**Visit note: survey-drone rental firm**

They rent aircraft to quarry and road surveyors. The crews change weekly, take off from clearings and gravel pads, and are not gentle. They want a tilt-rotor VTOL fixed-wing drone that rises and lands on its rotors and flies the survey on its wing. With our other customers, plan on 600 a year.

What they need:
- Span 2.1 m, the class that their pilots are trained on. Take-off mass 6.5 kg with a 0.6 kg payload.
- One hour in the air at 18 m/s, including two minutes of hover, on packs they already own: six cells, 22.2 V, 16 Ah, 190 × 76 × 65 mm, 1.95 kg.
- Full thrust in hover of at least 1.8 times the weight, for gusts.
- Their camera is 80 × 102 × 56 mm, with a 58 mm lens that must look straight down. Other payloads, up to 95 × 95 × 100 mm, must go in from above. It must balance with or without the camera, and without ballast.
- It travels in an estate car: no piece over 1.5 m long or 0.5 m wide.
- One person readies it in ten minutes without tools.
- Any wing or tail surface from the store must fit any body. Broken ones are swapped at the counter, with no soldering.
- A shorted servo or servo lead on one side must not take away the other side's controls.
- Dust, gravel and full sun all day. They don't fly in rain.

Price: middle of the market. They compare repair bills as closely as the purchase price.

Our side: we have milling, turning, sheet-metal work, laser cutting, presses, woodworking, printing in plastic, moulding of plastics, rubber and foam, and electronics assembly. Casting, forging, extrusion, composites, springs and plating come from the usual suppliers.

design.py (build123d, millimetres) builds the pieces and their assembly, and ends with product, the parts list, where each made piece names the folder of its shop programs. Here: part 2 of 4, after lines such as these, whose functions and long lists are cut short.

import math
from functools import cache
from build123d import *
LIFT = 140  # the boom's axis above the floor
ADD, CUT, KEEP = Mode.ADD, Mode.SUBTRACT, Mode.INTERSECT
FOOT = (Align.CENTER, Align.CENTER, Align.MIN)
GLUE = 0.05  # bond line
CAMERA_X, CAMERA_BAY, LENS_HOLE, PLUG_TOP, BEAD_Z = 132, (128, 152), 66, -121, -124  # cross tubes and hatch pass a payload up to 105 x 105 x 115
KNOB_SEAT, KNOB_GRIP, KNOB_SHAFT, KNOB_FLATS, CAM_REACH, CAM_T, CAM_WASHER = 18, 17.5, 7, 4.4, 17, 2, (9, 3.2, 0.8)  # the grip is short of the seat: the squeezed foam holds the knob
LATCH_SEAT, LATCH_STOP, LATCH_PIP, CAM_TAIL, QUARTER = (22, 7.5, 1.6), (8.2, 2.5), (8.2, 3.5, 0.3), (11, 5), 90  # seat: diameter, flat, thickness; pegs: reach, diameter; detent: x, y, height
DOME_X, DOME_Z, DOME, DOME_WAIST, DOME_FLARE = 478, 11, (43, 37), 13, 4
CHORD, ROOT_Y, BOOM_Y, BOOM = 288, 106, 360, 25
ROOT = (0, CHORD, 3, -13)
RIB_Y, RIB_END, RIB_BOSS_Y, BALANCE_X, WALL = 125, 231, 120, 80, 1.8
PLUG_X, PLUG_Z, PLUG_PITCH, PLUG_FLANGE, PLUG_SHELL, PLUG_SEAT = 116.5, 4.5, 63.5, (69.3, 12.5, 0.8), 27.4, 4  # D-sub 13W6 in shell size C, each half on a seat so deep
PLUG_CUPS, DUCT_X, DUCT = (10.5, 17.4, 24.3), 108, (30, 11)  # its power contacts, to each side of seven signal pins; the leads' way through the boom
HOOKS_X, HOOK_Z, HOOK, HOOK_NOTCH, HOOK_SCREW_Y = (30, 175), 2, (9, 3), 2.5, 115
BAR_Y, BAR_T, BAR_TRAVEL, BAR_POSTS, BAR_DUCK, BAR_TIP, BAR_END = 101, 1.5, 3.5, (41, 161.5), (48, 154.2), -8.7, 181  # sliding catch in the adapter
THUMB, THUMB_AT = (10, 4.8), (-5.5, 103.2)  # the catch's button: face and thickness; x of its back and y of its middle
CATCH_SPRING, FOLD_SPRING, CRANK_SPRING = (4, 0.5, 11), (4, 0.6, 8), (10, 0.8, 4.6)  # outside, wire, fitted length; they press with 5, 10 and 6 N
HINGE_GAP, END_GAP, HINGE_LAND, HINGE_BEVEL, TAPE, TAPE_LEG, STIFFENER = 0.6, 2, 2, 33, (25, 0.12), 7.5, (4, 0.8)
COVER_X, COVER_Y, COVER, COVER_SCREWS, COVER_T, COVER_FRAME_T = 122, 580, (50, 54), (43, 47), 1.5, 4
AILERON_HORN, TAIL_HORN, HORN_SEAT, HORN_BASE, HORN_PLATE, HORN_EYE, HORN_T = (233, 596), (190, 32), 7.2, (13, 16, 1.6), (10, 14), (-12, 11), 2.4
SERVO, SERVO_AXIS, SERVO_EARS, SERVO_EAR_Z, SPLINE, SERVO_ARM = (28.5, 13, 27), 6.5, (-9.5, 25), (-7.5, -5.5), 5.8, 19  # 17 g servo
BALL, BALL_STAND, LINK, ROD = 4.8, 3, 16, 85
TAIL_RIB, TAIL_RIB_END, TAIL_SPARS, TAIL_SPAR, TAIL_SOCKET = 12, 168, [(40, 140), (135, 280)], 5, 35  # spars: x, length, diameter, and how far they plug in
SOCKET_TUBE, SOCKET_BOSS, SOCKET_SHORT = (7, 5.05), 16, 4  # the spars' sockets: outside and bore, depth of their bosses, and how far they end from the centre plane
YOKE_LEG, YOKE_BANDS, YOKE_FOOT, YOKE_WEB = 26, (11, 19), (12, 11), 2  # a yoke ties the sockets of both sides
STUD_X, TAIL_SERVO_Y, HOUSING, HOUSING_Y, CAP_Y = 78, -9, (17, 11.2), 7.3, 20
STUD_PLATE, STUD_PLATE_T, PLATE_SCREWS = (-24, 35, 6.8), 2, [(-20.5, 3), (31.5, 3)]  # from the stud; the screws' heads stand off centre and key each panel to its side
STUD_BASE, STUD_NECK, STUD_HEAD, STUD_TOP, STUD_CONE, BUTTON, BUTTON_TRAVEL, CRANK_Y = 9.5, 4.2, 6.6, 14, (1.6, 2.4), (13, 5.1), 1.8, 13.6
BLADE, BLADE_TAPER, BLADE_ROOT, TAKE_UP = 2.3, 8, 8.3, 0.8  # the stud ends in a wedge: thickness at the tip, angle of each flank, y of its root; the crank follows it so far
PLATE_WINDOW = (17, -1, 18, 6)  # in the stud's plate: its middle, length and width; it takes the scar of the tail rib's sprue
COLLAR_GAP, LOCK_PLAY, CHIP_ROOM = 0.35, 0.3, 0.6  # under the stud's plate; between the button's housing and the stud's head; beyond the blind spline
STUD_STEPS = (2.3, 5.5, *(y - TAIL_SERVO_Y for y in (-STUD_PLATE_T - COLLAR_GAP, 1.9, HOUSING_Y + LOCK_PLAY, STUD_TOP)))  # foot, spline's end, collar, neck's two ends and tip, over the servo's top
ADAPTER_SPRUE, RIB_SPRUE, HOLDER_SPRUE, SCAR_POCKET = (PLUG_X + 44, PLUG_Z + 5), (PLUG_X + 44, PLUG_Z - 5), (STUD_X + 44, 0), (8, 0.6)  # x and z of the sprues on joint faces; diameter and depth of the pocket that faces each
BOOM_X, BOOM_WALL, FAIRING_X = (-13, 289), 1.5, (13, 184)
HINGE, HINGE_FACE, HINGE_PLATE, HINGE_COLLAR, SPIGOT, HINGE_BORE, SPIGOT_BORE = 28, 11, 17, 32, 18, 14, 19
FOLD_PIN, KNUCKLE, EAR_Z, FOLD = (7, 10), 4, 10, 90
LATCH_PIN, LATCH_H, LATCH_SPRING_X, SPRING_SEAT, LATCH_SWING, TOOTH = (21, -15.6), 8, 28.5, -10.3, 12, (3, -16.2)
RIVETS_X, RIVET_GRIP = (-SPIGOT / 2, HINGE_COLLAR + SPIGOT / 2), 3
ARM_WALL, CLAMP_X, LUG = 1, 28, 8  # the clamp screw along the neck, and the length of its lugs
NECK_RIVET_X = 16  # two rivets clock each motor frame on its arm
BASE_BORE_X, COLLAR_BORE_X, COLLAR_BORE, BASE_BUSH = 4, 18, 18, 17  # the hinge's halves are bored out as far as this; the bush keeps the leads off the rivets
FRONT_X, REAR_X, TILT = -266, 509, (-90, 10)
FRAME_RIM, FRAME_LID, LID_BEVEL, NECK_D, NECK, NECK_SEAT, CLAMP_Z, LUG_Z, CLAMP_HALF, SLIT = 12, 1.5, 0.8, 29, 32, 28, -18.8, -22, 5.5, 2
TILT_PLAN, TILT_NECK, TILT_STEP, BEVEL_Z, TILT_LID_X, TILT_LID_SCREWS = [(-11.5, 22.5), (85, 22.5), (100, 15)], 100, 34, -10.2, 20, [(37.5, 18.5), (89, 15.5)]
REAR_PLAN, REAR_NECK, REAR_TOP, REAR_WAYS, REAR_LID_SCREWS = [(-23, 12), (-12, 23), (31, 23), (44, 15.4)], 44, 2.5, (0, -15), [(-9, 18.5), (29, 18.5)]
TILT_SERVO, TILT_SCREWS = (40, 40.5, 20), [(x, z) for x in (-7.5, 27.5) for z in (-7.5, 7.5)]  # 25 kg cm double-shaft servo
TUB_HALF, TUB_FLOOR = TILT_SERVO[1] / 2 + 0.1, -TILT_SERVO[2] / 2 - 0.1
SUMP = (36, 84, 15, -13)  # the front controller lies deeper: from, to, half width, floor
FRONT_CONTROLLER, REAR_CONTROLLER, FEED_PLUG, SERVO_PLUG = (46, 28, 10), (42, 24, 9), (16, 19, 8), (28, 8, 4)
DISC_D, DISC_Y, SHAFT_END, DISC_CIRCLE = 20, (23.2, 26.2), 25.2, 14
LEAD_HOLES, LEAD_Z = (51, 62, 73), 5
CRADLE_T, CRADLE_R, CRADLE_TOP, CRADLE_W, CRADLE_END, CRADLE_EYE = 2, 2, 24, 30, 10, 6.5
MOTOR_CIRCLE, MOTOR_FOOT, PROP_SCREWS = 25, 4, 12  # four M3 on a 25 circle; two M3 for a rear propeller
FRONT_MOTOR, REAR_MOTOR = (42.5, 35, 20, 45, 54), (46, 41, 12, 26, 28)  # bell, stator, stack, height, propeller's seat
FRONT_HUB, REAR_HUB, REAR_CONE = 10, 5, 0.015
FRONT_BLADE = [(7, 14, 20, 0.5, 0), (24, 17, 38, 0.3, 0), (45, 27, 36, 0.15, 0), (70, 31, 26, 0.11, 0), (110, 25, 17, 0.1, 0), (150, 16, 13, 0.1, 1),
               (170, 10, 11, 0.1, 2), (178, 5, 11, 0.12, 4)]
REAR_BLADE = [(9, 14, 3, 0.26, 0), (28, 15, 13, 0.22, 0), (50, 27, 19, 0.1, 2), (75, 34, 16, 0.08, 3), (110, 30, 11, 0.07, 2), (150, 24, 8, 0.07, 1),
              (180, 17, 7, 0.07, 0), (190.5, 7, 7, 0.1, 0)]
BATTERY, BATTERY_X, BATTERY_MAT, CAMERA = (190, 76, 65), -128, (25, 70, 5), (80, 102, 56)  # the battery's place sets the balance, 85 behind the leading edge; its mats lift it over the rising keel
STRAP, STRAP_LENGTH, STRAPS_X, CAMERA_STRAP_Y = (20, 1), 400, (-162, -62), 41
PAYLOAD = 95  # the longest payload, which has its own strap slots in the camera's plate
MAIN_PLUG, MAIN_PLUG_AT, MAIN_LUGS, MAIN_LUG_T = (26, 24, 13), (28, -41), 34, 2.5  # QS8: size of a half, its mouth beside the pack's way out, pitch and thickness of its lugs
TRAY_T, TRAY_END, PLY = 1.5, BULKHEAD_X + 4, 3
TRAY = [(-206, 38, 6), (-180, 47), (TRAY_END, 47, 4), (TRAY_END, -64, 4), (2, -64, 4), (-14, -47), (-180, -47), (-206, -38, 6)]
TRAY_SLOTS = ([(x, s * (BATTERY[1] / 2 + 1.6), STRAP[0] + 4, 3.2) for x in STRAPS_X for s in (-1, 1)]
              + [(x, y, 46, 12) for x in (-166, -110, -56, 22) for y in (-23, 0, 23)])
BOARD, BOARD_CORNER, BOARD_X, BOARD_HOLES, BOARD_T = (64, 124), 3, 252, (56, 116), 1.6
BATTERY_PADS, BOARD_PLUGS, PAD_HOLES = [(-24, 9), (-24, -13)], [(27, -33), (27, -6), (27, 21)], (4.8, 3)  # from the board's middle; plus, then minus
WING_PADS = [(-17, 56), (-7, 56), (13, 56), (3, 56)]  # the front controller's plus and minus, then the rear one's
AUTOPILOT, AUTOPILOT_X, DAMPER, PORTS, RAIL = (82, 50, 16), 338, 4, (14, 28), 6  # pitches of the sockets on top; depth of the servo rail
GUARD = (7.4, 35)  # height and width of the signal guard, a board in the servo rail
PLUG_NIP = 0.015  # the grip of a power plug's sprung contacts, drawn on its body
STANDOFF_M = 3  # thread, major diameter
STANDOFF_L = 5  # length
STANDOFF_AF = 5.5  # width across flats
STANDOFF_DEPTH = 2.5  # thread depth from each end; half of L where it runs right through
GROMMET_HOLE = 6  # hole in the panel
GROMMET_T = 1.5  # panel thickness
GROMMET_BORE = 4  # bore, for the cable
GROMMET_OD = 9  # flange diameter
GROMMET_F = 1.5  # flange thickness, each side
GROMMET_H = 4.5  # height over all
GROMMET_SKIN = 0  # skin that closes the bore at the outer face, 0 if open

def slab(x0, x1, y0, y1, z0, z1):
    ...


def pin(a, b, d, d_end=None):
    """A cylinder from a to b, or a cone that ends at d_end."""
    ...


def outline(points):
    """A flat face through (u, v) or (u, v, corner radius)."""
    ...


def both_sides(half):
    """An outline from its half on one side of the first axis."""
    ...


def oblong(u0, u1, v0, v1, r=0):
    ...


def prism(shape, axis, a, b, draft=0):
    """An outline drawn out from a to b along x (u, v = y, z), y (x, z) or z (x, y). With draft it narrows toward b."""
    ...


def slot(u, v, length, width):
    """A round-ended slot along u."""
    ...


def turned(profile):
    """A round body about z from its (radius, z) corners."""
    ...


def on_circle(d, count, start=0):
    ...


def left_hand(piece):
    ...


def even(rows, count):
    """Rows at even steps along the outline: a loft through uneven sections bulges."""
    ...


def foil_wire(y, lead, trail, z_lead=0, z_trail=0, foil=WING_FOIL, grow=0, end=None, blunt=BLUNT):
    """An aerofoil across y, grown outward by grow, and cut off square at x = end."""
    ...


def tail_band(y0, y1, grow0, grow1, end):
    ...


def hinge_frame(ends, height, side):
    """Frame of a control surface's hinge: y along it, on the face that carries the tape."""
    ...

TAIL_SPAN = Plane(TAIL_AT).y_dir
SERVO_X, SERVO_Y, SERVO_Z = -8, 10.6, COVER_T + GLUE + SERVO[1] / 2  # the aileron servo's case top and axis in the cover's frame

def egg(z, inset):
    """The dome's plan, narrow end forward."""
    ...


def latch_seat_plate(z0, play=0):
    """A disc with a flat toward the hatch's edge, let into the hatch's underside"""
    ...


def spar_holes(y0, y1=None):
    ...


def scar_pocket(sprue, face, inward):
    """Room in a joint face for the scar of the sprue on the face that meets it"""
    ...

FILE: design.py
@cache
def make_tail_rib_right():
    face, (long, high) = 2 * GLUE, HOUSING
    with BuildPart() as rib:
        add(tail_band(face, TAIL_RIB, 0, 0.2, TAIL_RIB_END))
        add(tail_band(2, TAIL_RIB + 1, -WALL, 0.2 - WALL, TAIL_RIB_END), mode=CUT)
        add(prism(oblong(STUD_X - long - 0.2, STUD_X + long + 0.2, -20, 20), "y", TAIL_RIB + 1, HOUSING_Y - GLUE, 1), mode=CUT)
        add(prism(oblong(STUD_X - long, STUD_X + long, -high, high, 1.5), "y", HOUSING_Y - GLUE, face, 0.7))  # housing of the release button
        add(prism(oblong(STUD_X - long + 1.7, STUD_X + long - 1.7, -9.55, 9.55, 0.5), "y", HOUSING_Y, 2, 0.6), mode=CUT)
        add(prism(oblong(STUD_X - BUTTON[0] / 2 - 0.2, STUD_X + BUTTON[0] / 2 + 0.2, -15, 15), "y", HOUSING_Y, 2, 0.6), mode=CUT)
        add(prism(oblong(STUD_X + 11.8, STUD_X + 13.2, -10, -1.5), "y", 1.5, HOUSING_Y - 0.3, 0.6))  # guides the spring
        for x, _ in TAIL_SPARS:
            add(pin((x, 1, 0), (x, TAIL_RIB, 0), TAIL_SPAR + 3.7, TAIL_SPAR + 3.4))
            add(pin((x, -1, 0), (x, TAIL_RIB + 1, 0), TAIL_SPAR + 0.03, TAIL_SPAR + 0.3), mode=CUT)
        add([pin((STUD_X, -1, 0), (STUD_X, 3, 0), STUD_HEAD + 0.8), *(pin((STUD_X + x, -1, z), (STUD_X + x, 2.5, z), 4.8) for x, z in PLATE_SCREWS)], mode=CUT)
        add(scar_pocket(HOLDER_SPRUE, face, 1), mode=CUT)
    return rib.part


def make_tail_rib_left():
    return left_hand(make_tail_rib_right())


def make_crank_cap():
    """Closes the button's housing and bears the crank's outer end."""
    long, high = HOUSING
    with BuildPart() as cap:
        add(prism(oblong(-long, long, -high, high, 1.5), "y", HOUSING_Y, CAP_Y, 1))
        fillet(cap.edges().group_by(Axis.Y)[-1], 1)
        add(prism(oblong(-long + 1.7, long - 1.7, -high + 1.7, high - 1.7, 0.6), "y", HOUSING_Y - 0.1, CAP_Y - WALL, 1), mode=CUT)
        add(prism(oblong(-11, 11, 5, 15), "y", HOUSING_Y - 0.1, CRANK_Y + 0.8, 1), mode=CUT)  # the crank swings here
        for x in (-9.4, 9.4):  # keep the spring in
            add(prism(oblong(x - 0.7, x + 0.7, -high + 0.8, -2), "y", CAP_Y - 1, HOUSING_Y, 0.6))
        add(pin((0, CAP_Y - 3, 0), (0, CAP_Y + 1, 0), 4.25), mode=CUT)
    return cap.part


def blade_half(y):
    """Half the thickness of the stud's wedge."""
    return BLADE / 2 + (STUD_TOP - y) * math.tan(math.radians(BLADE_TAPER))


def make_tail_crank():
    """Its spring presses its tapered slot onto the stud's wedge, so the drive has no play; the funnel turns a drooping surface into line."""
    y0, y1, floor, r = HOUSING_Y + TAKE_UP, CAP_Y - WALL - 0.5, STUD_TOP + TAKE_UP, STUD_HEAD / 2 + 0.15
    mouth, throat = BLADE_ROOT + TAKE_UP, BLADE_ROOT + TAKE_UP + 1.1
    flank = [(r + 1, y0 - 1), (r + 1, mouth), (r - 0.2, mouth), (blade_half(throat), throat), (blade_half(floor + 1), floor + 1)]
    with BuildPart() as crank:
        add([pin((0, CRANK_Y, 0), (0, y0, 0), 10.6, 10.4), pin((0, CRANK_Y, 0), (0, y1, 0), 8, 7.8), pin((0, y1, 0), (0, CAP_Y + 0.1, 0), 4)])
        add(prism([(-3.4, 0), (3.4, 0), (2.5, SERVO_ARM + 2.6, 2.3), (-2.5, SERVO_ARM + 2.6, 2.3)], "y", CRANK_Y - HORN_T, CRANK_Y))
        socket = turned([(0, y0 - 1), (r + 0.06, y0 - 1), (r, floor - STUD_CONE[1]), (STUD_CONE[0] + 0.15, floor), (0, floor)]).moved(Rot(X=-90))
        add(socket & prism([*flank, *((-x, y) for x, y in flank[::-1])], "z", -5, 5), mode=CUT)
        add(pin((0, y0, SERVO_ARM), (0, CAP_Y, SERVO_ARM), 2.1), mode=CUT)
    return crank.part


def yoke_leg(side):
    return Vector(side * TAIL_SPAN.Y, math.sqrt(1 - TAIL_SPAN.Y ** 2))


def yoke_seats(way):
    """Lengths of the sockets' seats that are open toward way along z. They alternate, so the two halves of the mould form a round hole."""
    r, ends = SOCKET_TUBE[0] / 2 + GLUE, (-5, *YOKE_BANDS, YOKE_LEG + 1)
    bands = list(zip(ends, ends[1:]))[way < 0::2]
    return [(pin((a, 0, 0), (b, 0, 0), 2 * r) + slab(a, b, -r, r, 0, way * 30)).moved(Plane((0, 0, 0), x_dir=yoke_leg(side), z_dir=(0, 0, 1)).location) & slab(0, side * 40, -20, 40, -30, 30)
            for side in (-1, 1) for a, b in bands]


def make_tail_yoke():
    """Carries the tail's bending across the cone; the origin is where the two spars' axes meet"""
    (foot, deep), tip, d = YOKE_FOOT, yoke_leg(1) * (YOKE_LEG - 4), SOCKET_TUBE[0] + 3.8
    half = [(foot, -deep, 2), (tip.X, tip.Y - 3), (tip.X - 4, tip.Y + 2)]
    with BuildPart() as yoke:
        add(prism([*half, *((-p[0], *p[1:]) for p in half[::-1])], "z", -YOKE_WEB / 2, YOKE_WEB / 2))
        for side in (-1, 1):
            add(pin(yoke_leg(side) * -5, yoke_leg(side) * YOKE_LEG, d) & slab(0, side * 40, -20, 40, -10, 10))
        add(yoke_seats(1) + yoke_seats(-1), mode=CUT)
    return yoke.part


def make_catch_button():
    """The thumb's face on the tip of a wing's catch; z runs forward from its back"""
    (wide, thick), x = THUMB, BAR_Y - BAR_T / 2 - THUMB_AT[1]
    with BuildPart() as button:
        with BuildSketch():
            RectangleRounded(wide, wide, 2)
        extrude(amount=thick, taper=1)
        fillet(button.edges().group_by(Axis.Z)[-1], 0.8)
        add(prism(oblong(x - BAR_T / 2 - 0.07, x + BAR_T / 2 + 0.07, -2.07, 2.07), "z", 0, THUMB_AT[0] - BAR_TIP, 0.6), mode=CUT)
        add(prism(oblong(x + 2.4, wide / 2 - 1.7, 1.7 - wide / 2, wide / 2 - 1.7), "z", 0, thick - WALL, 1), mode=CUT)
    return button.part


def horn_pilot():
    return pin((0, 0, -HORN_SEAT - 20), (0, 0, -0.8), 1.7)


def make_horn():
    """Stands on its seat at z = 0; its post goes through the foam to the back plate."""
    (long, wide, thick), (x, z) = HORN_BASE, HORN_EYE
    with BuildPart() as horn:
        for side in (-1, 1):
            add(prism(oblong(-long / 2, long / 2, -0.04, thick + 0.04), "y", 0, side * wide / 2, 0.6))
        add(prism([(-long / 2 + 1, 1), (long / 2 - 0.5, 1), (x + 1, z + 3.3, 2.5), (x - 5.4, z + 1.6, 2.5)], "y", -HORN_T / 2, HORN_T / 2))
        add(pin((0, 0, 0.5), (0, 0, -HORN_SEAT + 0.1), 5))
        add([horn_pilot(), pin((x, -3, z), (x, 3, z), 2.1)], mode=CUT)
    return horn.part


def make_horn_plate():
    with BuildPart() as plate:
        with BuildSketch():
            RectangleRounded(*HORN_PLATE, 1)
        extrude(amount=HORN_BASE[2])
        Hole(1.2)
    return plate.part


def make_latch_knob():
    """Quarter-turn hatch latch: z = 0 is the hatch's underside."""
    with BuildPart() as knob:
        add(turned([(0, -CAM_T + 0.1), (KNOB_SHAFT / 2 - 0.2, -CAM_T + 0.1), (KNOB_SHAFT / 2, KNOB_GRIP), (6, KNOB_GRIP), (6, KNOB_GRIP + 1.6), (0, KNOB_GRIP + 1.6)]))
        add(prism([(-2.5, -5.3, 1.5), (2.5, -5.3, 1.5), (1.2, 5.7, 1.1), (-1.2, 5.7, 1.1)], "z", KNOB_GRIP + 1, KNOB_GRIP + 7.5, 2))  # a pointer: across the hatch when locked
        fillet(knob.edges().group_by(Axis.Z)[-1], 0.6)
        add([slab(-5, 5, side * KNOB_FLATS / 2, side * 5, -5, 0) for side in (-1, 1)], mode=CUT)
        add(pin((0, 0, -CAM_T), (0, 0, KNOB_GRIP), 2.35, 2), mode=CUT)
    return knob.part


def make_latch_seat():
    """Two pegs stop the cam's tail at locked and open; on the way it climbs a pip, against the squeezed foam"""
    (reach, peg), (x, y, high) = LATCH_STOP, LATCH_PIP
    aside = -(CAM_TAIL[1] + peg) / 2
    with BuildPart() as seat:
        add(latch_seat_plate(0))
        add([pin((u, v, 0.5), (u, v, 0.2 - CAM_T), peg) for u, v in ((reach, aside), (aside, reach))])
        add(pin((x, y, 0), (x, y, -high), 2, 0.8))
        Hole(KNOB_SHAFT / 2 + 0.1)
    return seat.part


def dome_bowl(inset, z0, z1):
    return Solid.make_loft([egg(z, inset + DOME_FLARE * (1 - z / DOME_WAIST)) for z in (z0, z1)], ruled=True)


def dome_crown(wall):
    rows = [(0, 0), (4, 0.8), (9, 3.6), (14, 10), (17.5, 20), (19, 30)]  # height, inset
    return Solid.make_loft([egg(z - wall * (z / 19 if z else 0.3), inset + wall * (1 - inset / 45)) for z, inset in rows])


def make_dome_base():
    with BuildPart() as base:
        add(dome_bowl(0, 0, DOME_WAIST))
        add(Solid.make_loft([egg(DOME_WAIST - 1, WALL + 0.15), egg(DOME_WAIST + 1.5, WALL + 0.5)], ruled=True))  # spigot for the cap
        add(Solid.make_loft([egg(WALL, DOME_FLARE + 1.2), egg(DOME_WAIST + 2, WALL + 1.4)], ruled=True), mode=CUT)
        add(pin((0, 0, -1), (0, 0, 3), 10), mode=CUT)  # cable
    return base.part


def make_dome_cap():
    with BuildPart() as cap:
        add(dome_crown(0))
        add(dome_crown(WALL), mode=CUT)
    return cap.part


# ---------------------------------------------------------------- boom tubes and fold hinges

FRONT_ARM = BOOM_X[0] - HINGE_COLLAR - (FRONT_X + TILT_NECK + NECK - NECK_SEAT)
REAR_ARM = REAR_X - (REAR_NECK + NECK - NECK_SEAT) - BOOM_X[1] - HINGE_COLLAR
BOOM_RIVETS = (BOOM_X[0] - RIVETS_X[0], BOOM_X[1] + RIVETS_X[0])
BOOM_SLOT = (120, 60, 12)  # x, length, width: the leads are turned into the arms through it


def make_boom_centre():
    """Woven carbon tube, which its maker supplies cut and drilled."""
    with BuildPart() as tube:
        with BuildSketch(Plane.YZ.offset(BOOM_X[0])):
            RectangleRounded(BOOM, BOOM, BOOM_WALL)
            Rectangle(BOOM - 2 * BOOM_WALL, BOOM - 2 * BOOM_WALL, mode=CUT)
        extrude(amount=BOOM_X[1] - BOOM_X[0])
        add([*spar_holes(-BOOM, BOOM), prism(slot(DUCT_X, PLUG_Z, *DUCT), "y", -BOOM, BOOM)], mode=CUT)
        add(prism(slot(BOOM_SLOT[0], 0, *BOOM_SLOT[1:]), "z", -BOOM, 0), mode=CUT)
        with Locations(*[(x, 0) for x in BOOM_RIVETS]):
            Hole(1.55)
    return tube.part


def arm_tube(length):
    """Woven carbon tube, which its maker supplies cut and drilled; the two pairs of rivet holes are square to each other."""
    with BuildPart() as tube:
        with BuildSketch(Plane.YZ):
            Circle(BOOM / 2)
            Circle(BOOM / 2 - ARM_WALL, mode=CUT)
        extrude(amount=length)
        with Locations((SPIGOT / 2, 0), along_y(length - NECK_SEAT + NECK - NECK_RIVET_X, 0, 0)):
            Hole(1.55)
    return tube.part


def make_front_arm():
    return arm_tube(FRONT_ARM)


def make_rear_arm():
    return arm_tube(REAR_ARM)


def make_hinge_base():
    """The fixed half: a spigot in the square tube, a knuckle outboard and a catch tooth inboard."""
    half, spigot, (px, py) = HINGE / 2, BOOM - 2 * BOOM_WALL - 2 * GLUE, FOLD_PIN
    with BuildPart() as base:
        with BuildSketch(Plane.YZ):
            RectangleRounded(spigot, spigot, 2)
        extrude(amount=-SPIGOT)
        chamfer(base.edges().group_by(Axis.X)[0], 0.5)
        add(prism([(0, -half), (TOOTH[0], -half), TOOTH, (TOOTH[0] + 2, TOOTH[1]), (HINGE_FACE, -half), (HINGE_FACE, half, KNUCKLE), (0, half)], "z", -half, half))
        for side in (-1, 1):  # room for the ears of the arm's half
            add(prism(oblong(py - KNUCKLE - 2, 25, side * EAR_Z, side * 25, 2.1), "x", px - KNUCKLE - 0.3, 20), mode=CUT)
        add([pin((-30, 0, 0), (30, 0, 0), HINGE_BORE), pin((-30, 0, 0), (BASE_BORE_X, 0, 0), SPIGOT_BORE)], mode=CUT)  # cable way
        with Locations(FOLD_PIN):
            Hole(1.525)
        with Locations((RIVETS_X[0], 0)):
            Hole(1.55)
    return base.part


def keyhole(d, half, reach):
    """A circle with a lug toward -v, blended for a cutter of 8."""
    with BuildSketch() as sketch:
        Circle(d / 2)
        Rectangle(2 * half, reach, align=(Align.CENTER, Align.MAX))
        fillet([v for v in sketch.vertices() if abs(abs(v.X) - half) < 0.01 and v.Y > 0.01 - reach], 4.2)
    return sketch.sketch.face()

def make_hinge_arm():
    """The swinging half: two ears on the fold pin, a fork for the latch and a spigot in the round tube."""
    half, (px, py), (lx, ly), r = HINGE / 2, FOLD_PIN, LATCH_PIN, KNUCKLE - 0.1
    with BuildPart() as arm:
        add(pin((HINGE_COLLAR, 0, 0), (HINGE_COLLAR + SPIGOT, 0, 0), BOOM - 2 * ARM_WALL - 2 * GLUE))
        chamfer(arm.edges().group_by(Axis.X)[-1], 0.5)
        add(pin((HINGE_PLATE, 0, 0), (HINGE_COLLAR, 0, 0), BOOM))
        add(prism(keyhole(BOOM, 7.5, 19.5).rotate(Axis.Z, -90), "x", HINGE_PLATE, lx + 3.5))
        add(prism(both_sides([(-19.5, 8.5), (-half, half), (half, half)]), "x", HINGE_FACE, HINGE_PLATE))
        for side in (-1, 1):
            add(prism([(px - r, py - r, r - 0.01), (HINGE_FACE, py - r), (HINGE_FACE, py + r), (px - r, py + r, r - 0.01)], "z", side * (EAR_Z + 0.1), side * half))
        add(slab(0, 30, -25, -BOOM / 2 - 0.1, -LATCH_H / 2 - 0.1, LATCH_H / 2 + 0.1), mode=CUT)
        add([pin((0, 0, 0), (60, 0, 0), HINGE_BORE) & slab(HINGE_FACE, 60, -9, 9, -9, 9), pin((COLLAR_BORE_X, 0, 0), (60, 0, 0), COLLAR_BORE),
             pin((HINGE_COLLAR + 1, 0, 0), (60, 0, 0), SPIGOT_BORE)], mode=CUT)
        add(pin((LATCH_SPRING_X, -20, 0), (LATCH_SPRING_X, SPRING_SEAT, 0), FOLD_SPRING[0] + 0.3), mode=CUT)  # the spring's seat
        for at, d in ((FOLD_PIN, 2.98), (LATCH_PIN, 2.48), ((RIVETS_X[1], 0), 3.1)):  # both pins are pressed in
            with Locations(at):
                Hole(d / 2)
    return arm.part


def make_fold_latch():
    """A rocker: its hook rides up the tooth's ramp and drops behind it; a thumb on the tail lifts it. The pin lies inside the tooth's tip,
    so a load draws the hook shut; with the arm folded, the heel rests on the fork's floor."""
    (x, y), back, face, tip, catch, heel = LATCH_PIN, -20.7, -17.3, -HINGE / 2 - 0.02, TOOTH[0] - 0.1, HINGE_FACE + 1
    tail = -BOOM / 2 - 15 * math.sin(math.radians(LATCH_SWING))  # meets the tube when pressed
    with BuildPart() as latch:
        add(prism([(-3, back, 1), (x + 15, back, 1), (x + 15, tail), (x + 11.5, tail), (x + 10.5, face, 1.1), (x + 3.6, face, 1.1), (x + 2.4, y + 2.6, 2.3), (heel, -BOOM / 2 - 0.25),
                   (heel, face, 1.1), (catch, face, 1.05), (catch, tip), (1, tip), (-3, face)], "z", -LATCH_H / 2, LATCH_H / 2))
        with Locations(LATCH_PIN):
            Hole(1.275)
        add(pin((LATCH_SPRING_X, face + 0.5, 0), (LATCH_SPRING_X, SPRING_SEAT - FOLD_SPRING[2], 0), FOLD_SPRING[0] + 0.3), mode=CUT)
    return latch.part


def coil(outside, wire, length):
    with BuildPart() as spring:
        with BuildSketch():
            Circle(outside / 2)
            Circle(outside / 2 - wire, mode=CUT)
        extrude(amount=length)
    return spring.part


def make_fold_spring():
    return coil(*FOLD_SPRING)


def make_crank_spring():
    return coil(*CRANK_SPRING)


def make_catch_spring():
    return coil(*CATCH_SPRING)


# ---------------------------------------------------------------- motor frames

def neck(x0):
    """A slit collar for the 25 arm, with lugs for its screw below."""
    end = x0 + NECK
    with BuildPart() as collar:
        add(prism(keyhole(NECK_D, CLAMP_HALF, -LUG_Z), "x", x0, end))
        add(slab(x0 - 1, end - LUG, -15, 15, -30, -NECK_D / 2), mode=CUT)
    return collar.part


def neck_cuts(x0):
    end, x, seat = x0 + NECK, x0 + CLAMP_X, BOOM + 0.05
    socket = turned([(0, -NECK - 8), (9, -NECK - 8), (9, -NECK_SEAT), (seat / 2, -NECK_SEAT), (seat / 2, -0.5), (seat / 2 + 0.5, 0), (0, 0)])
    return [socket.moved(Pos(end) * Rot(Y=90)), prism(slot(end, 0, 2 * (NECK_SEAT - 3), SLIT), "z", -30, -8),
            pin((x, -10, CLAMP_Z), (x, 0, CLAMP_Z), 2.7), pin((x, 0, CLAMP_Z), (x, 10, CLAMP_Z), 2.5), pin((x0 + NECK_RIVET_X, -20, 0), (x0 + NECK_RIVET_X, 20, 0), 3.1)]


def countersunk(through):
    """Hole for an M2 countersunk screw, from its face at z = 0 down."""
    return turned([(0, 1), (2.25, 1), (2.25, 0), (1.1, -1.15), (1.1, -through), (0, -through)])


def tapped(x, y, z, way):
    """Blind M2 hole from the face at z."""
    return turned([(0, 0), (1, 0), (1, way * 5), (0.8, way * 5), (0.8, way * 6.5), (0, way * 7)]).moved(Pos(x, y, z))


def make_tilt_frame():
    """A tub for the servo and the speed controller, about the tilt axis."""
    wide, inner, r = TILT_PLAN[0][1], TUB_HALF, 3.2
    with BuildPart() as frame:
        add(prism(both_sides(TILT_PLAN), "z", -NECK_D / 2, FRAME_RIM))
        add(slab(-20, TILT_STEP, -30, 30, -20, -FRAME_RIM), mode=CUT)
        add([prism([(s * (wide + 1), BEVEL_Z + 1), (s * (wide + 1), BEVEL_Z - 6), (s * (wide - 6), BEVEL_Z - 6)], "x", -20, TILT_NECK) for s in (-1, 1)], mode=CUT)
        add(neck(TILT_NECK))
        add(prism(both_sides([(-20, inner), (33.5, inner, r), (33.5, 15.3, 1.5), (41.5, 15.3, 1.5), (41.5, inner, r), (84, inner, r), (84, 11.5, 1.5), (95, 11.5, r)]), "z", TUB_FLOOR, 20), mode=CUT)
        x0, x1, half, floor = SUMP
        add(prism(oblong(x0, x1, -half, half, r), "z", floor, 0), mode=CUT)
        add(neck_cuts(TILT_NECK), mode=CUT)
        add(prism(slot(-15, 0, 39, 9), "y", -30, 30), mode=CUT)  # the servo's collars slide in here
        add([countersunk(3).moved(Pos(x, side * wide, z) * Rot(X=-90 * side)) for x, z in TILT_SCREWS for side in (-1, 1)], mode=CUT)
        for x in LEAD_HOLES:  # spot-faced to the grommets' groove
            add([pin((x, -30, LEAD_Z), (x, -15, LEAD_Z), GROMMET_HOLE), pin((x, -30, LEAD_Z), (x, -inner - GROMMET_T, LEAD_Z), GROMMET_OD + 0.2)], mode=CUT)
        add([tapped(x, y, FRAME_RIM, -1) for x, y in both_sides(TILT_LID_SCREWS)], mode=CUT)
    return frame.part


def frame_lid(plan, screws):
    with BuildPart() as lid:
        add(prism(both_sides(plan), "z", 0, FRAME_LID))
        chamfer(lid.edges().group_by(Axis.Z)[-1], LID_BEVEL)
        add([countersunk(4).moved(Pos(x, y, FRAME_LID)) for x, y in both_sides(screws)], mode=CUT)
    return lid.part


def make_tilt_lid():
    wide, (x, y) = TILT_PLAN[0][1], TILT_PLAN[-1]
    return frame_lid([(TILT_LID_X, wide - 8), (TILT_LID_X + 10, wide), TILT_PLAN[1], (x - 0.2, y + 0.1)], TILT_LID_SCREWS)


def make_rear_frame():
    """A tub for the speed controller, open below, with the motor on its top."""
    r = 3.2
    with BuildPart() as frame:
        add(prism(both_sides(REAR_PLAN), "z", -FRAME_RIM, FRAME_RIM))
        add(neck(REAR_NECK))
        add(prism(both_sides([(-20.5, 11, r), (-16, 15.3, r), (-5, 15.3, 1.5), (-5, 20.8, r), (25, 20.8, r), (25, 15.3, 1.5), (35, 15.3, r), (39, 11, r)]), "z", -20, FRAME_RIM - REAR_TOP), mode=CUT)
        add(neck_cuts(REAR_NECK), mode=CUT)
        add([tapped(x, y, -FRAME_RIM, 1) for x, y in both_sides(REAR_LID_SCREWS)], mode=CUT)
        add([pin((x, y, 5), (x, y, 20), 3.2) for x, y in on_circle(MOTOR_CIRCLE, 4, 45)], mode=CUT)
        add([pin((x, 0, 5), (x, 0, 20), 9) for x in REAR_WAYS], mode=CUT)  # the shaft's end and the motor's leads
    return frame.part


def make_rear_lid():
    x, y = REAR_PLAN[-1]
    return frame_lid([*REAR_PLAN[:-1], (x - 0.2, y + 0.1)], REAR_LID_SCREWS)


def cradle_cheek():
    """Side outline (x, z) of the cradle's cheeks, from the bend down."""
    return [(CRADLE_W / 2, 12), (CRADLE_END, -CRADLE_END, 9), (-CRADLE_END, -CRADLE_END, 9), (-CRADLE_W / 2, 12)]


def make_motor_cradle():
    inner, r, t = DISC_Y[1] + 0.02, CRADLE_R, CRADLE_T
    with BuildPart() as cradle:
        add(prism(oblong(-inner - t, inner + t, -40, CRADLE_TOP, r + t), "x", -CRADLE_W / 2, CRADLE_W / 2))
        add(prism(oblong(-inner, inner, -50, CRADLE_TOP - t, r), "x", -CRADLE_W, CRADLE_W), mode=CUT)
        add(prism([(CRADLE_W / 2, 30), *cradle_cheek(), (-CRADLE_W / 2, 30)], "y", -40, 40), mode=KEEP)
        add([pin((x, -40, z), (x, 40, z), 2.7) for x, z in on_circle(DISC_CIRCLE, 4, 45)] + [pin((0, -40, 0), (0, 40, 0), CRADLE_EYE)], mode=CUT)
        add([pin((x, y, 15), (x, y, 30), 3.2) for x, y in on_circle(MOTOR_CIRCLE, 4, 45)] + [pin((0, 0, 15), (0, 0, 30), 10)], mode=CUT)
    return cradle.part


# ---------------------------------------------------------------- catches of the wings and tails

def hook_outline():
    """Plan from the wing's root face: a ramp pushes the catch aside, and the notch takes it."""
    half, outer, inner = HOOK[0] / 2, BAR_Y - ROOT_Y + 0.2, BAR_Y - BAR_T - ROOT_Y - 0.3
    end = RIB_BOSS_Y - ROOT_Y
    return [(-half, end, 0.5), (-half, inner - 6, 1), (half - HOOK_NOTCH - 0.7, inner - 6, 0.5), (half, inner - 1), (half, inner), (half - HOOK_NOTCH, inner),
            (half - HOOK_NOTCH, outer + 0.6), (half, outer + 0.6), (half, end, 0.5)]


def make_wing_hook():
    with BuildPart() as hook:
        add(prism(hook_outline(), "z", -HOOK[1] / 2, HOOK[1] / 2))
        with Locations((0, HOOK_SCREW_Y - ROOT_Y)):
            Hole(1.25)
    return hook.part


def make_wing_catch():
    """A bar that slides along the chord and takes both hooks; its tip carries the button. It ducks under the spar and the socket"""
    z, tip, (down, up) = HOOK_Z, ROOT[2], BAR_DUCK
    with BuildPart() as bar:
        add(prism([(BAR_TIP, tip - 2, 0.5), (9, tip - 2, 1), (14, -2.6, 1), (down - 4, -8.8, 2), (BAR_END, -8.8, 1), (BAR_END, 7.5, 1), (up, 7.5, 1), (up, -5, 1), (down, -5, 1),
                   (down, z - 1.2), (down + 3, z - 1.2, 0.5), (down + 3, z + 1.2, 0.5), (down, z + 1.2), (down, 7.5, 1), (14, 7.5, 1), (9, tip + 2, 1), (BAR_TIP, tip + 2, 0.5)], "z", -BAR_T / 2, BAR_T / 2))
        for x in HOOKS_X:
            add(prism(oblong(x - HOOK[0] / 2 - BAR_TRAVEL - 0.3, x + HOOK[0] / 2 - HOOK_NOTCH + 0.05, z - 1.8, z + 1.8), "z", -2, 2), mode=CUT)
        add([prism(slot(x - BAR_TRAVEL / 2, z, 4.5 + BAR_TRAVEL, 4.6), "z", -2, 2) for x in BAR_POSTS], mode=CUT)
    return bar.part


def spline(d):
    """Outline of a servo's 25-tooth spline."""
    tips, roots = on_circle(d, 25), on_circle(d - 0.55, 25, 7.2)
    return [p for tooth in zip(tips, roots) for p in tooth]


def make_drive_stud():
    """On the tail servo's spline, from its top at z = 0. The button locks in its neck, its collar hands that pull to the holder's plate, and its wedge turns the crank"""
    (foot, seat, collar, base, neck_end, top), bore, root, tip = STUD_STEPS, SPLINE / 2 - 0.25, BLADE_ROOT - TAIL_SERVO_Y, blade_half(STUD_TOP - 1)
    with BuildPart() as stud:
        add(turned([(bore, foot), (STUD_BASE / 2, foot), (STUD_BASE / 2, collar), (STUD_HEAD / 2, collar), (STUD_HEAD / 2, base), (STUD_NECK / 2, base), (STUD_NECK / 2, neck_end),
                    (STUD_HEAD / 2, neck_end), (STUD_HEAD / 2, top - STUD_CONE[1]), (STUD_CONE[0], top), (0, top), (0, seat + CHIP_ROOM), (bore, seat + CHIP_ROOM)]))
        add(prism(spline(SPLINE + 0.04), "z", foot, seat), mode=CUT)
        flank = [(5, root), (blade_half(BLADE_ROOT), root), (tip, top - 1), (tip - 1, top), (tip - 1, top + 1), (5, top + 1)]
        add([prism([(side * x, z) for x, z in flank], "y", -5, 5) for side in (-1, 1)], mode=CUT)
    return stud.part


def make_stud_plate():
    """Lies over the tail servo and keeps the stud in"""
    front, back, half = STUD_PLATE
    return flat(oblong(front, back, -half, half, 1.5), STUD_PLATE_T, [(0, 0, STUD_HEAD + 0.4), *((x, z, 2.4) for x, z in PLATE_SCREWS)], [slot(*PLATE_WINDOW)])


def make_tail_button():
    """Slides across the panel's root (y); the spring lifts its eye into the stud's neck. With the panel off, its shoulder rests on the housing."""
    half, high, lift = BUTTON[0] / 2, HOUSING[1], (STUD_HEAD + 0.2 - STUD_NECK) / 2 - 0.02
    shelf, shoulder, stop = CATCH_SPRING[2] - 9.5, 9.25, BUTTON_TRAVEL - 9.48
    with BuildPart() as button:
        add(prism([(-half, -high, 1.5), (half, -high, 1.5), (half, shelf, 1.05), (half + 5.2, shelf), (half + 5.2, shoulder), (half + 2.4, shoulder), (half + 2.4, 8, 1.05), (half, 8, 1.05), (half, high + 2, 2), (-half, high + 2, 2),
                   (-half, -2, 1.05), (-half - 3, -2), (-half - 3, stop), (-half - 2, stop), (-half, stop + 1, 1.05)], "z", -BUTTON[1] / 2, BUTTON[1] / 2))
        add(prism(slot(lift + 0.5, 0, STUD_HEAD + 1.2, STUD_HEAD + 0.6).rotate(Axis.Z, 90), "z", -5, 5), mode=CUT)
    return button.part


# ---------------------------------------------------------------- flat pieces

def flat(shape, thick, holes=(), windows=()):
    """A piece of sheet about z = 0, with round holes (x, y, d) and windows."""
    with BuildPart() as sheet:
        add(prism(shape, "z", -thick / 2, thick / 2))
        for x, y, d in holes:
            with Locations((x, y)):
                Hole(d / 2)
        for window in windows:
            add(prism(window, "z", -thick, thick), mode=CUT)
    return sheet.part


def grid(size):
    return [(i * size[0] / 2, j * size[1] / 2) for i in (-1, 1) for j in (-1, 1)]


def make_servo_cover():
    arm = SERVO_Y + 5.6
    return flat(oblong(-COVER[0] / 2, COVER[0] / 2, -COVER[1] / 2, COVER[1] / 2, 3), COVER_T, [(x, y, 2.4) for x, y in grid(COVER_SCREWS)], [slot(SERVO_X, arm, 28, 3.6)])


def make_servo_frame():
    """Takes the cover's screws"""
    return flat(oblong(-COVER[0] / 2, COVER[0] / 2, -COVER[1] / 2, COVER[1] / 2, 3), COVER_FRAME_T, [(x, y, 2) for x, y in grid(COVER_SCREWS)], [oblong(-21, 20.5, -18.5, 20, 2)])


def make_latch_cam():
    """Turns under the deck"""
    eye = Face(Wire.make_circle(KNOB_SHAFT / 2 - 0.1)) & outline(oblong(-5, 5, -KNOB_FLATS / 2 - 0.05, KNOB_FLATS / 2 + 0.05))
    reach, half = CAM_TAIL[0], CAM_TAIL[1] / 2
    return flat(both_sides([(reach, half, 1), (5.5, half, 0.5), (4, 6, 3), (-CAM_REACH, 4, 3)]), CAM_T, windows=[eye.faces()[0]])


def main_lugs():
    return [(MAIN_PLUG_AT[0] + side * MAIN_LUGS / 2, MAIN_PLUG_AT[1] - MAIN_PLUG[1] / 2) for side in (-1, 1)]


def make_battery_tray():
    return flat(TRAY, TRAY_T, [(x, y, 3.4) for x, y in main_lugs()], [slot(*size) for size in TRAY_SLOTS])


def make_camera_plate():
    long, wide = CAMERA_BAY[0] / 2 - 2, CAMERA_BAY[1] / 2 - 5
    straps = [slot(y, x, STRAP[0] + 4, 3.4).rotate(Axis.Z, 90) for size in (CAMERA[0], PAYLOAD) for x in (-size / 2 - 0.6, size / 2 + 0.6) for y in (-CAMERA_STRAP_Y, CAMERA_STRAP_Y)]
    windows = [oblong(-32, 32, side * 54, side * (wide - 7), 4) for side in (-1, 1)] + [oblong(side * 36, side * (long - 10), -24, 24, 4) for side in (-1, 1)]
    return flat(oblong(-long, long, -wide, wide, 6), PLY, [(0, 0, 59)], straps + windows)


def deck_blank():
    windows = [oblong(BOARD_X - 31, BOARD_X + 32, -50, 50, 6), oblong(344, 376, 27, 48, 6), oblong(AUTOPILOT_X - 22, AUTOPILOT_X + 22, -11, 11, 6)]
    return flat(both_sides([(213, 65, 6), (290, 65), (386, 58, 8)]), PLY, windows=windows)


def make_avionics_deck():
    with BuildPart() as deck:
        add(deck_blank())
        with Locations(*[Pos(BOARD_X + x, y, -PLY / 2) * Rot(X=180) for x, y in grid(BOARD_HOLES)]):
            CounterSinkHole(1.6, 3.4, counter_sink_angle=90)
    return deck.part


def make_signal_guard():
    """A series resistor and a clamp diode for each signal wire, on the autopilot's servo rail"""
    high, wide = GUARD
    return flat(oblong(-high / 2, high / 2, -wide / 2, wide / 2, 0.5), BOARD_T)


def make_power_board():
    """Battery junction, current sensor, branch fuses and regulators"""
    with BuildPart() as board:
        with BuildSketch():
            RectangleRounded(*BOARD, BOARD_CORNER)
            with GridLocations(*BOARD_HOLES, 2, 2):
                Circle(1.6, mode=CUT)
            for pads, d in zip((BATTERY_PADS, both_sides(WING_PADS)), PAD_HOLES):  # the leads are soldered in
                with Locations(*pads):
                    Circle(d / 2, mode=CUT)
        extrude(amount=BOARD_T)
    return board.part


# ---------------------------------------------------------------- bought parts

def screw(kind, d, length):
    """The head bears on z = 0 and the shank points down."""
    r, head = d / 2, {"cap": (0.9 * d + 0.1, d), "button": (0.95 * d, 0.55 * d), "pan": (0.96 * d, 0.8 * d), "flat": (1.12 * d, 0)}[kind]
    top = {"cap": [(head[0], 0), (head[0], head[1] - 0.2), (head[0] - 0.2, head[1])], "button": [(head[0], 0), (head[0], 0.25), (0.8 * d, 0.4 * d), (0.45 * d, head[1])],
           "pan": [(head[0], 0), (head[0], 0.45 * d), (0.62 * d, head[1])], "flat": [(head[0], 0)]}[kind]
    with BuildPart() as piece:
        add(turned([(0, -length), (r - 0.25, -length), (r, 0.25 - length), (r, -0.62 * d * (kind == "flat")), *top, (0, head[1])]))
        if kind == "pan":
            add([slab(-a, a, -b, b, 0.3 * d, 5) for a, b in ((0.5 * d, 0.25), (0.25, 0.5 * d))], mode=CUT)
        else:
            add(prism(on_circle(0.75 * d, 6), "z", head[1] - 0.45 * d, 5), mode=CUT)
    return piece.part


def tube(outside, inside, length, lead=0):
    """With lead, its first end is chamfered outside (if negative, both ends inside) to find its mate."""
    with BuildPart() as piece:
        Cylinder(outside / 2, length, align=FOOT)
        Hole(inside / 2)
        rims = piece.edges().filter_by(GeomType.CIRCLE).group_by(SortBy.RADIUS)
        if lead:
            chamfer(rims[-1].sort_by(Axis.Z)[0] if lead > 0 else rims[0], abs(lead))
    return piece.part


def bush(hole, length):
    """Lines a cable way."""
    return tube(hole - 2 * GLUE, hole - 1.1, length)


def make_grommet_grommet():
    with BuildPart() as grommet:
        with Locations((0, 0, GROMMET_F / 2), (0, 0, -GROMMET_T - GROMMET_F / 2)):
            Cylinder(GROMMET_OD / 2, GROMMET_F)
        fillet(grommet.edges(), 0.4 * GROMMET_F)
        with Locations((0, 0, -GROMMET_T / 2)):
            Cylinder(GROMMET_HOLE / 2, GROMMET_T)  # the groove that the panel sits in
        with Locations((0, 0, GROMMET_F - GROMMET_SKIN)):
            Cylinder(GROMMET_BORE / 2, GROMMET_H - GROMMET_SKIN, align=(Align.CENTER, Align.CENTER, Align.MAX), mode=Mode.SUBTRACT)
        rims = grommet.edges().filter_by(GeomType.CIRCLE).filter_by(lambda e: abs(e.radius - GROMMET_BORE / 2) < 0.01).sort_by(Axis.Z)
        fillet(rims[:1] if GROMMET_SKIN else rims, 0.2 * GROMMET_F)
    return grommet.part


def make_standoff_standoff():
    up = (Align.CENTER, Align.CENTER, Align.MIN)
    with BuildPart() as standoff:
        Cylinder(0.59 * STANDOFF_AF, STANDOFF_L, align=up)
        chamfer(standoff.edges().filter_by(GeomType.CIRCLE), 0.08 * STANDOFF_AF)  # turned ends, which cut the hexagon's corners
        with BuildSketch():
            RegularPolygon(STANDOFF_AF / 2, 6, major_radius=False, rotation=30)
        extrude(amount=STANDOFF_L, mode=Mode.INTERSECT)
        with Locations((0, 0, 0), (0, 0, STANDOFF_L - STANDOFF_DEPTH)):
            Cylinder(STANDOFF_M / 2, STANDOFF_DEPTH, align=up, mode=Mode.SUBTRACT)  # threads, at their major diameter
    return standoff.part


def unit(long, wide, high, r=2):
    """A boxed unit that stands on z = 0."""
    with BuildPart() as box:
        Box(long, wide, high, align=FOOT)
        fillet(box.edges().filter_by(Axis.Z), r)
        chamfer(box.edges().group_by(Axis.Z)[-1], min(r / 2, 1.5))
    return box.part


def round_part(profile):
    with BuildPart() as piece:
        add(turned(profile))
    return piece.part


def nut(d, flats, high, collar=0):
    """A lock nut has a collar for its nylon ring."""
    with BuildPart() as piece:
        with BuildSketch():
            RegularPolygon(flats / 2, 6, major_radius=False)
        extrude(amount=high)
        if collar:
            add(pin((0, 0, high), (0, 0, high + collar), 0.95 * flats, 0.8 * flats))
        Hole(d / 2)
    return piece.part


def dowel(d, length):
    return round_part([(0, 0), (d / 2 - 0.3, 0), (d / 2, 0.3), (d / 2, length - 0.3), (d / 2 - 0.3, length), (0, length)])


def make_rivet():
    back = -RIVET_GRIP
    return round_part([(0, 0.5), (1, 0.5), (1, 1.3), (2.2, 1.05), (3.15, 0.45), (3.15, 0), (1.5, 0), (1.5, back - 0.05), (2.15, back - 0.7), (1.6, back - 2.8), (0, back - 2.8)])


def motor_base(size):
    _, stator, _, high, _ = size
    with BuildPart() as base:
        with BuildSketch():
            Circle(stator / 2 + 2)
            with PolarLocations(stator / 2 + 1.5, 4):
                SlotOverall(stator / 2 + 1, 11, mode=CUT)  # air, and the way of the leads
        extrude(amount=MOTOR_FOOT)
        Cylinder(7.5, high - 4, align=FOOT)  # holds two ball bearings
        Hole(2.55)
        with PolarLocations(MOTOR_CIRCLE / 2, 4, 45):
            Hole(1.5)
    return base.part


def motor_windings(size):
    _, stator, stack, high, _ = size
    with BuildPart() as windings:
        with Locations((0, 0, MOTOR_FOOT + 4.5)):
            Cylinder(stator / 2, stack, align=FOOT)
        with Locations((0, 0, MOTOR_FOOT + 2)):
            Cylinder(stator / 2 - 1.5, stack + 5, align=FOOT)
        Hole(7.5)
        with PolarLocations(stator * 0.42, 12):
            Box(stator * 0.3, 1.4, 2 * high, mode=CUT)
    return windings.part


def motor_bell(size, shaft, stud):
    bell, stator, _, high, seat = size
    with BuildPart() as rotor:
        add(turned([(0, 0.5), (2.5, 0.5), (2.5, high - 3), (stator / 2 + 0.3, high - 2.5), (stator / 2 + 0.3, MOTOR_FOOT + 0.6), (bell / 2, MOTOR_FOOT + 0.6), (bell / 2, high - 2.5),
                    (bell / 2 - 1.5, high - 0.8), (10, high), (9.5, seat), (shaft / 2, seat), (shaft / 2, seat + stud - 0.4), (shaft / 2 - 0.4, seat + stud), (0, seat + stud)]))
        with BuildSketch(Plane.XY.offset(high - 4)):
            with PolarLocations(stator / 4 + 5.8, 6, 30):
                RectangleRounded(stator / 2 - 11.5, 9, 2)
        extrude(amount=5, mode=CUT)  # cooling windows
        if size is REAR_MOTOR:
            add([pin((x, 0, seat - 4.5), (x, 0, seat), 3) for x in (-PROP_SCREWS / 2, PROP_SCREWS / 2)], mode=CUT)
    return rotor.part


@cache
def propeller(front, hand):
    """Two blades along y on a hub that stands on z = 0; hand 1 lifts when it turns anticlockwise, seen from above."""
    rows, hub = (FRONT_BLADE, FRONT_HUB) if front else (REAR_BLADE, REAR_HUB)
    if hand < 0:
        return left_hand(propeller(front, 1))
    sections = [foil_wire(r, -0.42 * chord, 0.58 * chord, foil=(thick, 0.03), blunt=0.5).moved(Pos(sweep, 0, hub / 2 + r * (0 if front else REAR_CONE)) * Rot(Y=pitch)) for r, chord, pitch, thick, sweep in even(rows, 16)]
    with BuildPart() as prop:
        blade = Solid.make_loft(sections) - slab(-12, 12, -12, 12, -10, 0.1) - slab(-12, 12, -12, 12, hub - 0.1, 30)
        add([blade, blade.rotate(Axis.Z, 180)])
        Cylinder(11, hub, align=FOOT)
        Hole(3.02 if front else 2.02)
        if not front:
            with GridLocations(PROP_SCREWS, 1, 2, 1):
                Hole(1.6)
    return prop.part


def make_spinner_nut():
    with BuildPart() as nut:
        add(turned([(3, 0), (9, 0), (9, 2), (7.6, 2.5), (7.3, 9), (6, 15), (4.2, 20), (2.2, 23.2), (0, 24), (0, 14), (3, 14)]))
        add(pin((0, -9, 18), (0, 9, 18), 2.5), mode=CUT)  # for a tommy bar
    return nut.part


def make_prop_washer():
    return flat(Face(Wire.make_circle(10)), 1.5, [(0, 0, 4.1), (-PROP_SCREWS / 2, 0, 3.2), (PROP_SCREWS / 2, 0, 3.2)])


def make_tilt_servo():
    long, wide, high = TILT_SERVO
    with BuildPart() as case:
        add(prism(oblong(-high / 2, long - high / 2, -high / 2, high / 2, 1), "y", -wide / 2, wide / 2))
        add(pin((0, 0.3 - DISC_Y[0], 0), (0, DISC_Y[0] - 0.3, 0), 8.6))
        add(pin((0, -30, 0), (0, 30, 0), 5.95), mode=CUT)
        add([pin((x, side * wide / 2, z), (x, side * (wide / 2 - 8), z), 2) for x, z in TILT_SCREWS for side in (-1, 1)], mode=CUT)
    return case.part


def make_tilt_output():
    """Driven spline and idler, drawn as one shaft."""
    with BuildPart() as output:
        add(prism(spline(5.9), "y", -SHAFT_END, SHAFT_END))
        add([pin((0, side * SHAFT_END, 0), (0, side * (SHAFT_END - 7), 0), 3) for side in (-1, 1)], mode=CUT)
    return output.part


def make_tilt_disc():
    with BuildPart() as disc:
        Cylinder(DISC_D / 2, DISC_Y[1] - DISC_Y[0], align=FOOT)
        add(prism(spline(5.94), "z", 0, SHAFT_END - DISC_Y[0]), mode=CUT)
        Hole(1.6)
        with PolarLocations(DISC_CIRCLE / 2, 4, 45):
            Hole(1.25)
    return disc.part


def make_servo():
    """The case's top is z = 0, and the output's axis is z."""
    long, wide, deep = SERVO
    with BuildPart() as case:
        add(prism(oblong(-SERVO_AXIS, long - SERVO_AXIS, -wide / 2, wide / 2, 1), "z", -deep, 0))
        add(prism(oblong(SERVO_EARS[0] - 2.5, SERVO_EARS[1] + 2.5, -wide / 2 + 1, wide / 2 - 1, 1), "z", *SERVO_EAR_Z))
        Cylinder(5, 2, align=FOOT)
        add([pin((0, 0, -6), (0, 0, 3), 4.05), *(pin((x, 0, -10), (x, 0, 0), 2.3) for x in SERVO_EARS)], mode=CUT)
    return case.part


def make_servo_output():
    with BuildPart() as output:
        add([pin((0, 0, -5.9), (0, 0, 2.1), 4), prism(spline(SPLINE), "z", 2.1, 5.5)])
        add(pin((0, 0, 0), (0, 0, 6), 2), mode=CUT)
    return output.part


def make_servo_arm():
    with BuildPart() as arm:
        add([pin((0, 0, 2.4), (0, 0, 6.6), 8.4), prism([(-3.2, 0), (-2.4, SERVO_ARM + 2.6, 2.2), (2.4, SERVO_ARM + 2.6, 2.2), (3.2, 0)], "z", 4.6, 6.6)])
        add([prism(spline(SPLINE + 0.04), "z", 0, 5.5), pin((0, 0, 0), (0, 0, 9), 2.2), pin((0, SERVO_ARM, 0), (0, SERVO_ARM, 9), 2.1)], mode=CUT)
    return arm.part


def make_link_ball():
    with BuildPart() as ball:
        Sphere(BALL / 2)
        Cylinder(1.6, 2 * BALL_STAND)
        Hole(1.02)
    return ball.part


def make_link_socket():
    with BuildPart() as socket:
        Cylinder(3.5, 2.4)
        add([pin((2.4, 0, 0), (6, 0, 0), 2.2, 4.2), pin((6, 0, 0), (LINK, 0, 0), 4.2)])
        Sphere(BALL / 2 + 0.03, mode=CUT)
        add(pin((7, 0, 0), (LINK, 0, 0), 2), mode=CUT)
    return socket.part

def make_wing_plug(male):
    """D-sub 13W6, from the flange's bearing face at z = 0 toward its mate."""
    long, high, thick = PLUG_FLANGE

    def keyed(grow, z0, z1):
        x, y, taper = PLUG_SHELL + grow, (3.95 + grow) * (1 if male else -1), (7.9 + 2 * grow) * math.tan(math.radians(10))
        return prism([(-x, y, 2 + grow), (x, y, 2 + grow), (x - taper, -y, 2 + grow), (taper - x, -y, 2 + grow)], "z", z0, z1)

    with BuildPart() as plug:
        add(prism(oblong(-long / 2, long / 2, -high / 2, high / 2, 1), "z", 0, thick))
        add([prism(oblong(-PLUG_SHELL - 0.7, PLUG_SHELL + 0.7, -4.9, 4.9, 2), "z", -5, 0), keyed(0.6 * male, thick, thick + 5.9)])
        if male:
            add(keyed(0.2, thick, 2 * PLUG_SEAT), mode=CUT)
        for side in (-1, 1):  # solder cups of the power contacts; a copper link joins the outer two for the front controller
            add([pin((side * x, 0, -7), (side * x, 0, -4), 4.6) for x in PLUG_CUPS] + [slab(side * PLUG_CUPS[1], side * PLUG_CUPS[2], -1.5, 1.5, -7, -5.5)])
        add([pin((x, 0, -1), (x, 0, 1), 3.05) for x in (-PLUG_PITCH / 2, PLUG_PITCH / 2)], mode=CUT)
    return plug.part


def strap(wide, low, high):
    """Webbing about x, round something so wide, from low to high; what is left of its length overlaps the top and one side."""
    half, t = wide / 2, STRAP[1]
    tail = STRAP_LENGTH - 2 * (wide + high - low + 2 * t) - wide
    with BuildPart() as loop:
        add(prism(oblong(-half - t, half + t, low - t, high + t, t + 0.2), "x", -STRAP[0] / 2, STRAP[0] / 2))
        add(prism([(-half + 1, high), (-half + 1, high + 2 * t), (half + 2 * t, high + 2 * t, 2 * t), (half + 2 * t, high - tail), (half, high - tail), (half, high)], "x", -STRAP[0] / 2, STRAP[0] / 2))
        add(prism(oblong(-half, half, low, high, 0.2), "x", -STRAP[0], STRAP[0]), mode=CUT)
    return loop.part


def make_camera():
    with BuildPart() as camera:
        add(unit(*CAMERA, 4))
        add(turned([(0, 0), (29, 0), (29, -17), (27, -19), (19, -19), (18, -17), (0, -17)]))
    return camera.part


def make_autopilot():
    with BuildPart() as pilot:
        add(unit(*AUTOPILOT, 7))
        with Locations((0, 0, AUTOPILOT[2])), GridLocations(*PORTS, 5, 2):
            Box(10, 4, 6, mode=CUT)  # keyed sockets
        add(slab(-AUTOPILOT[0] / 2, RAIL - AUTOPILOT[0] / 2, -18, 18, 4, 12), mode=CUT)  # servo rail
    return pilot.part


def keyed_body(wide, high, inset, x0, x1):
    """A plug's body along x, lying on z = 0, with two corners cut off as its key."""
    y, z0, z1 = wide / 2 - inset, inset, high - inset
    return prism([(-y, z0), (y - 2, z0), (y, z0 + 2), (y, z1 - 2), (y - 2, z1), (-y, z1)], "x", x0, x1)


def make_battery_plug(male):
    """QS8, about the face where the halves meet; the male half has two lugs for its screws."""
    wide, long, high = MAIN_PLUG
    with BuildPart() as plug:
        add(keyed_body(wide, high, 0, *((-long, 0) if male else (0, long - 4))))
        if male:
            add(prism(oblong(-long / 2 - 4, -long / 2 + 4, -MAIN_LUGS / 2 - 4, MAIN_LUGS / 2 + 4, 3), "z", 0, MAIN_LUG_T))
            add([pin((-long / 2, y, -1), (-long / 2, y, 4), 3.2) for y in (-MAIN_LUGS / 2, MAIN_LUGS / 2)], mode=CUT)
        add(keyed_body(wide, high, 1.2 - PLUG_NIP * (not male), -12, 0), mode=CUT if male else ADD)
    return plug.part


def controller(size, mouth):
    """A speed controller with the socket for its feed and signal on its back."""
    long, wide, high = FEED_PLUG
    with BuildPart() as box:
        add(unit(*size))
        add(keyed_body(wide, high, 0, -long, 0).moved(Pos(*mouth, size[2])))
        add(keyed_body(wide, high, 0.8, -long / 2, 0).moved(Pos(*mouth, size[2])), mode=CUT)
    return box.part


def make_feed_plug():
    """XT60 with signal pins, from the socket's mouth."""
    long, wide, high = FEED_PLUG
    with BuildPart() as plug:
        add([keyed_body(wide, high, 0.1, 0, long / 2), keyed_body(wide, high, 0.8 - PLUG_NIP, -long / 2, 0)])
    return plug.part


def hinge_tape(ends, height, side):
    """One strip lies on the skin across the hinge; a second is folded into the groove and stuck to the first along the hinge line.
    Whichever way the surface is pushed, one of them holds it in shear."""
    (xa, ya), (xb, yb), (wide, thick), frame = *ends, TAPE, hinge_frame(ends, height, side)
    bevel, gap, leg, wires = math.radians(HINGE_BEVEL), HINGE_GAP, TAPE_LEG - HINGE_LAND, []
    across, down = Plane(frame).x_dir, Plane(frame).z_dir * -side
    for k in range(7):
        y = max(ya, TAIL_RIB) + 4 + (yb - max(ya, TAIL_RIB) - 8) * k / 6
        x = xa + (xb - xa) * (y - ya) / (yb - ya)
        hinge, up = Vector(x, y, height(*ends[0], side) + (height(*ends[1], side) - height(*ends[0], side)) * (y - ya) / (yb - ya)), Vector(0, 0, side)
        face = lambda u: Vector(x + u, y, height(x + u, y, side))
        flap = lambda u, v: (p := hinge + across * u + down * v) - Plane(frame).y_dir * ((p.Y - y) / Plane(frame).y_dir.Y)
        foot = (gap + leg * math.sin(bevel), HINGE_LAND + leg * math.cos(bevel))
        groove = [face(gap), flap(gap, HINGE_LAND), flap(*foot), flap(foot[0] - thick, foot[1] + thick / 2), flap(gap - thick, HINGE_LAND), face(gap - thick) - up * thick,
                  face(thick - gap) - up * thick, face(thick - gap) - up * TAPE_LEG, face(-gap) - up * TAPE_LEG, face(-gap)]
        skin_line = [face(-wide / 2), *(face(u) + up * thick for u in (-wide / 2, -wide / 4, 0, wide / 4, wide / 2)), face(wide / 2)]
        wires.append(Wire.make_polygon([*groove, face(-wide / 4), *skin_line, face(wide / 4)]))
    with BuildPart() as tape:
        add(Solid.make_loft(wires, ruled=True))
    return tape.part


# ---------------------------------------------------------------- where the copies stand

UP = Pos(0, 0, LIFT)
SIDES = (("right", 1), ("left", -1))


def twin(at, flip="y"):
    """The place of the left-hand copy of a piece that is symmetric across its own axis flip, or is mirrored across y."""
    plane = Plane(at)
    origin, x, z = (Vector(v.X, -v.Y, v.Z) for v in (plane.origin, plane.x_dir, plane.z_dir))
    return Plane(origin, x_dir=x, z_dir=-z if flip == "z" else z).location


def pair(*places, flip="y"):
    """The right-hand places, then the left-hand ones."""
    return [*places, *(twin(at, flip) for at in places)]


def each(frames, *places):
    return [frame * at for frame in frames for at in places]


def placed(piece, places):
    return [UP * at * piece for at in places]


def along_y(x, y, z, way=1):
    """A place whose z points along y."""
    return Pos(x, y, z) * Rot(X=-90 * way)


def linkage(servo, arm_y, horn, way):
    """The two ball centres of a push rod (each a place with z along its screw), and the rod's two sockets."""
    balls = [servo * arm_y, horn * along_y(HORN_EYE[0], way * (HORN_T / 2 + BALL_STAND), HORN_EYE[1], way)]
    sockets = []
    for ball, other in (balls, balls[::-1]):
        line, axis = (other.position - ball.position).normalized(), Plane(ball).z_dir
        sockets.append(Plane(ball.position, x_dir=line, z_dir=axis - line * axis.dot(line)).location)
    return balls, sockets


def rod_between(sockets):
    a, b = (s.position for s in sockets)
    return Plane((a + b) / 2 + (b - a).normalized() * ROD / 2, z_dir=b - a).location


def servo_throw(servo, balls, hinge, throw):
    """The servo's angles, about its own z, that give the surface's throw about its hinge."""
    def swung(point, axis, angle):
        return Vector(Vertex(point).rotate(axis, angle))

    crank, horn = (b.position for b in balls)
    shaft, line = Axis(servo.position, Plane(servo).z_dir), Axis(hinge.position, Plane(hinge).y_dir)
    miss = lambda a, angle: abs((swung(crank, shaft, a) - swung(horn, line, angle)).length - (crank - horn).length)
    return sorted(min((k / 2 for k in range(-100, 101)), key=lambda a: miss(a, angle)) for angle in throw)


HINGES = pair(Pos(BOOM_X[0], BOOM_Y) * Rot(Y=180), Pos(BOOM_X[1], BOOM_Y), flip="z")  # front and rear of each side
TILTS = [Pos(FRONT_X, s * BOOM_Y) for _, s in SIDES]
REARS = [Pos(REAR_X, s * BOOM_Y) * Rot(Z=180) for _, s in SIDES]
FRONT_MOTORS, REAR_MOTORS = each(TILTS, Pos(Z=CRADLE_TOP)), each(REARS, Pos(Z=FRAME_RIM))
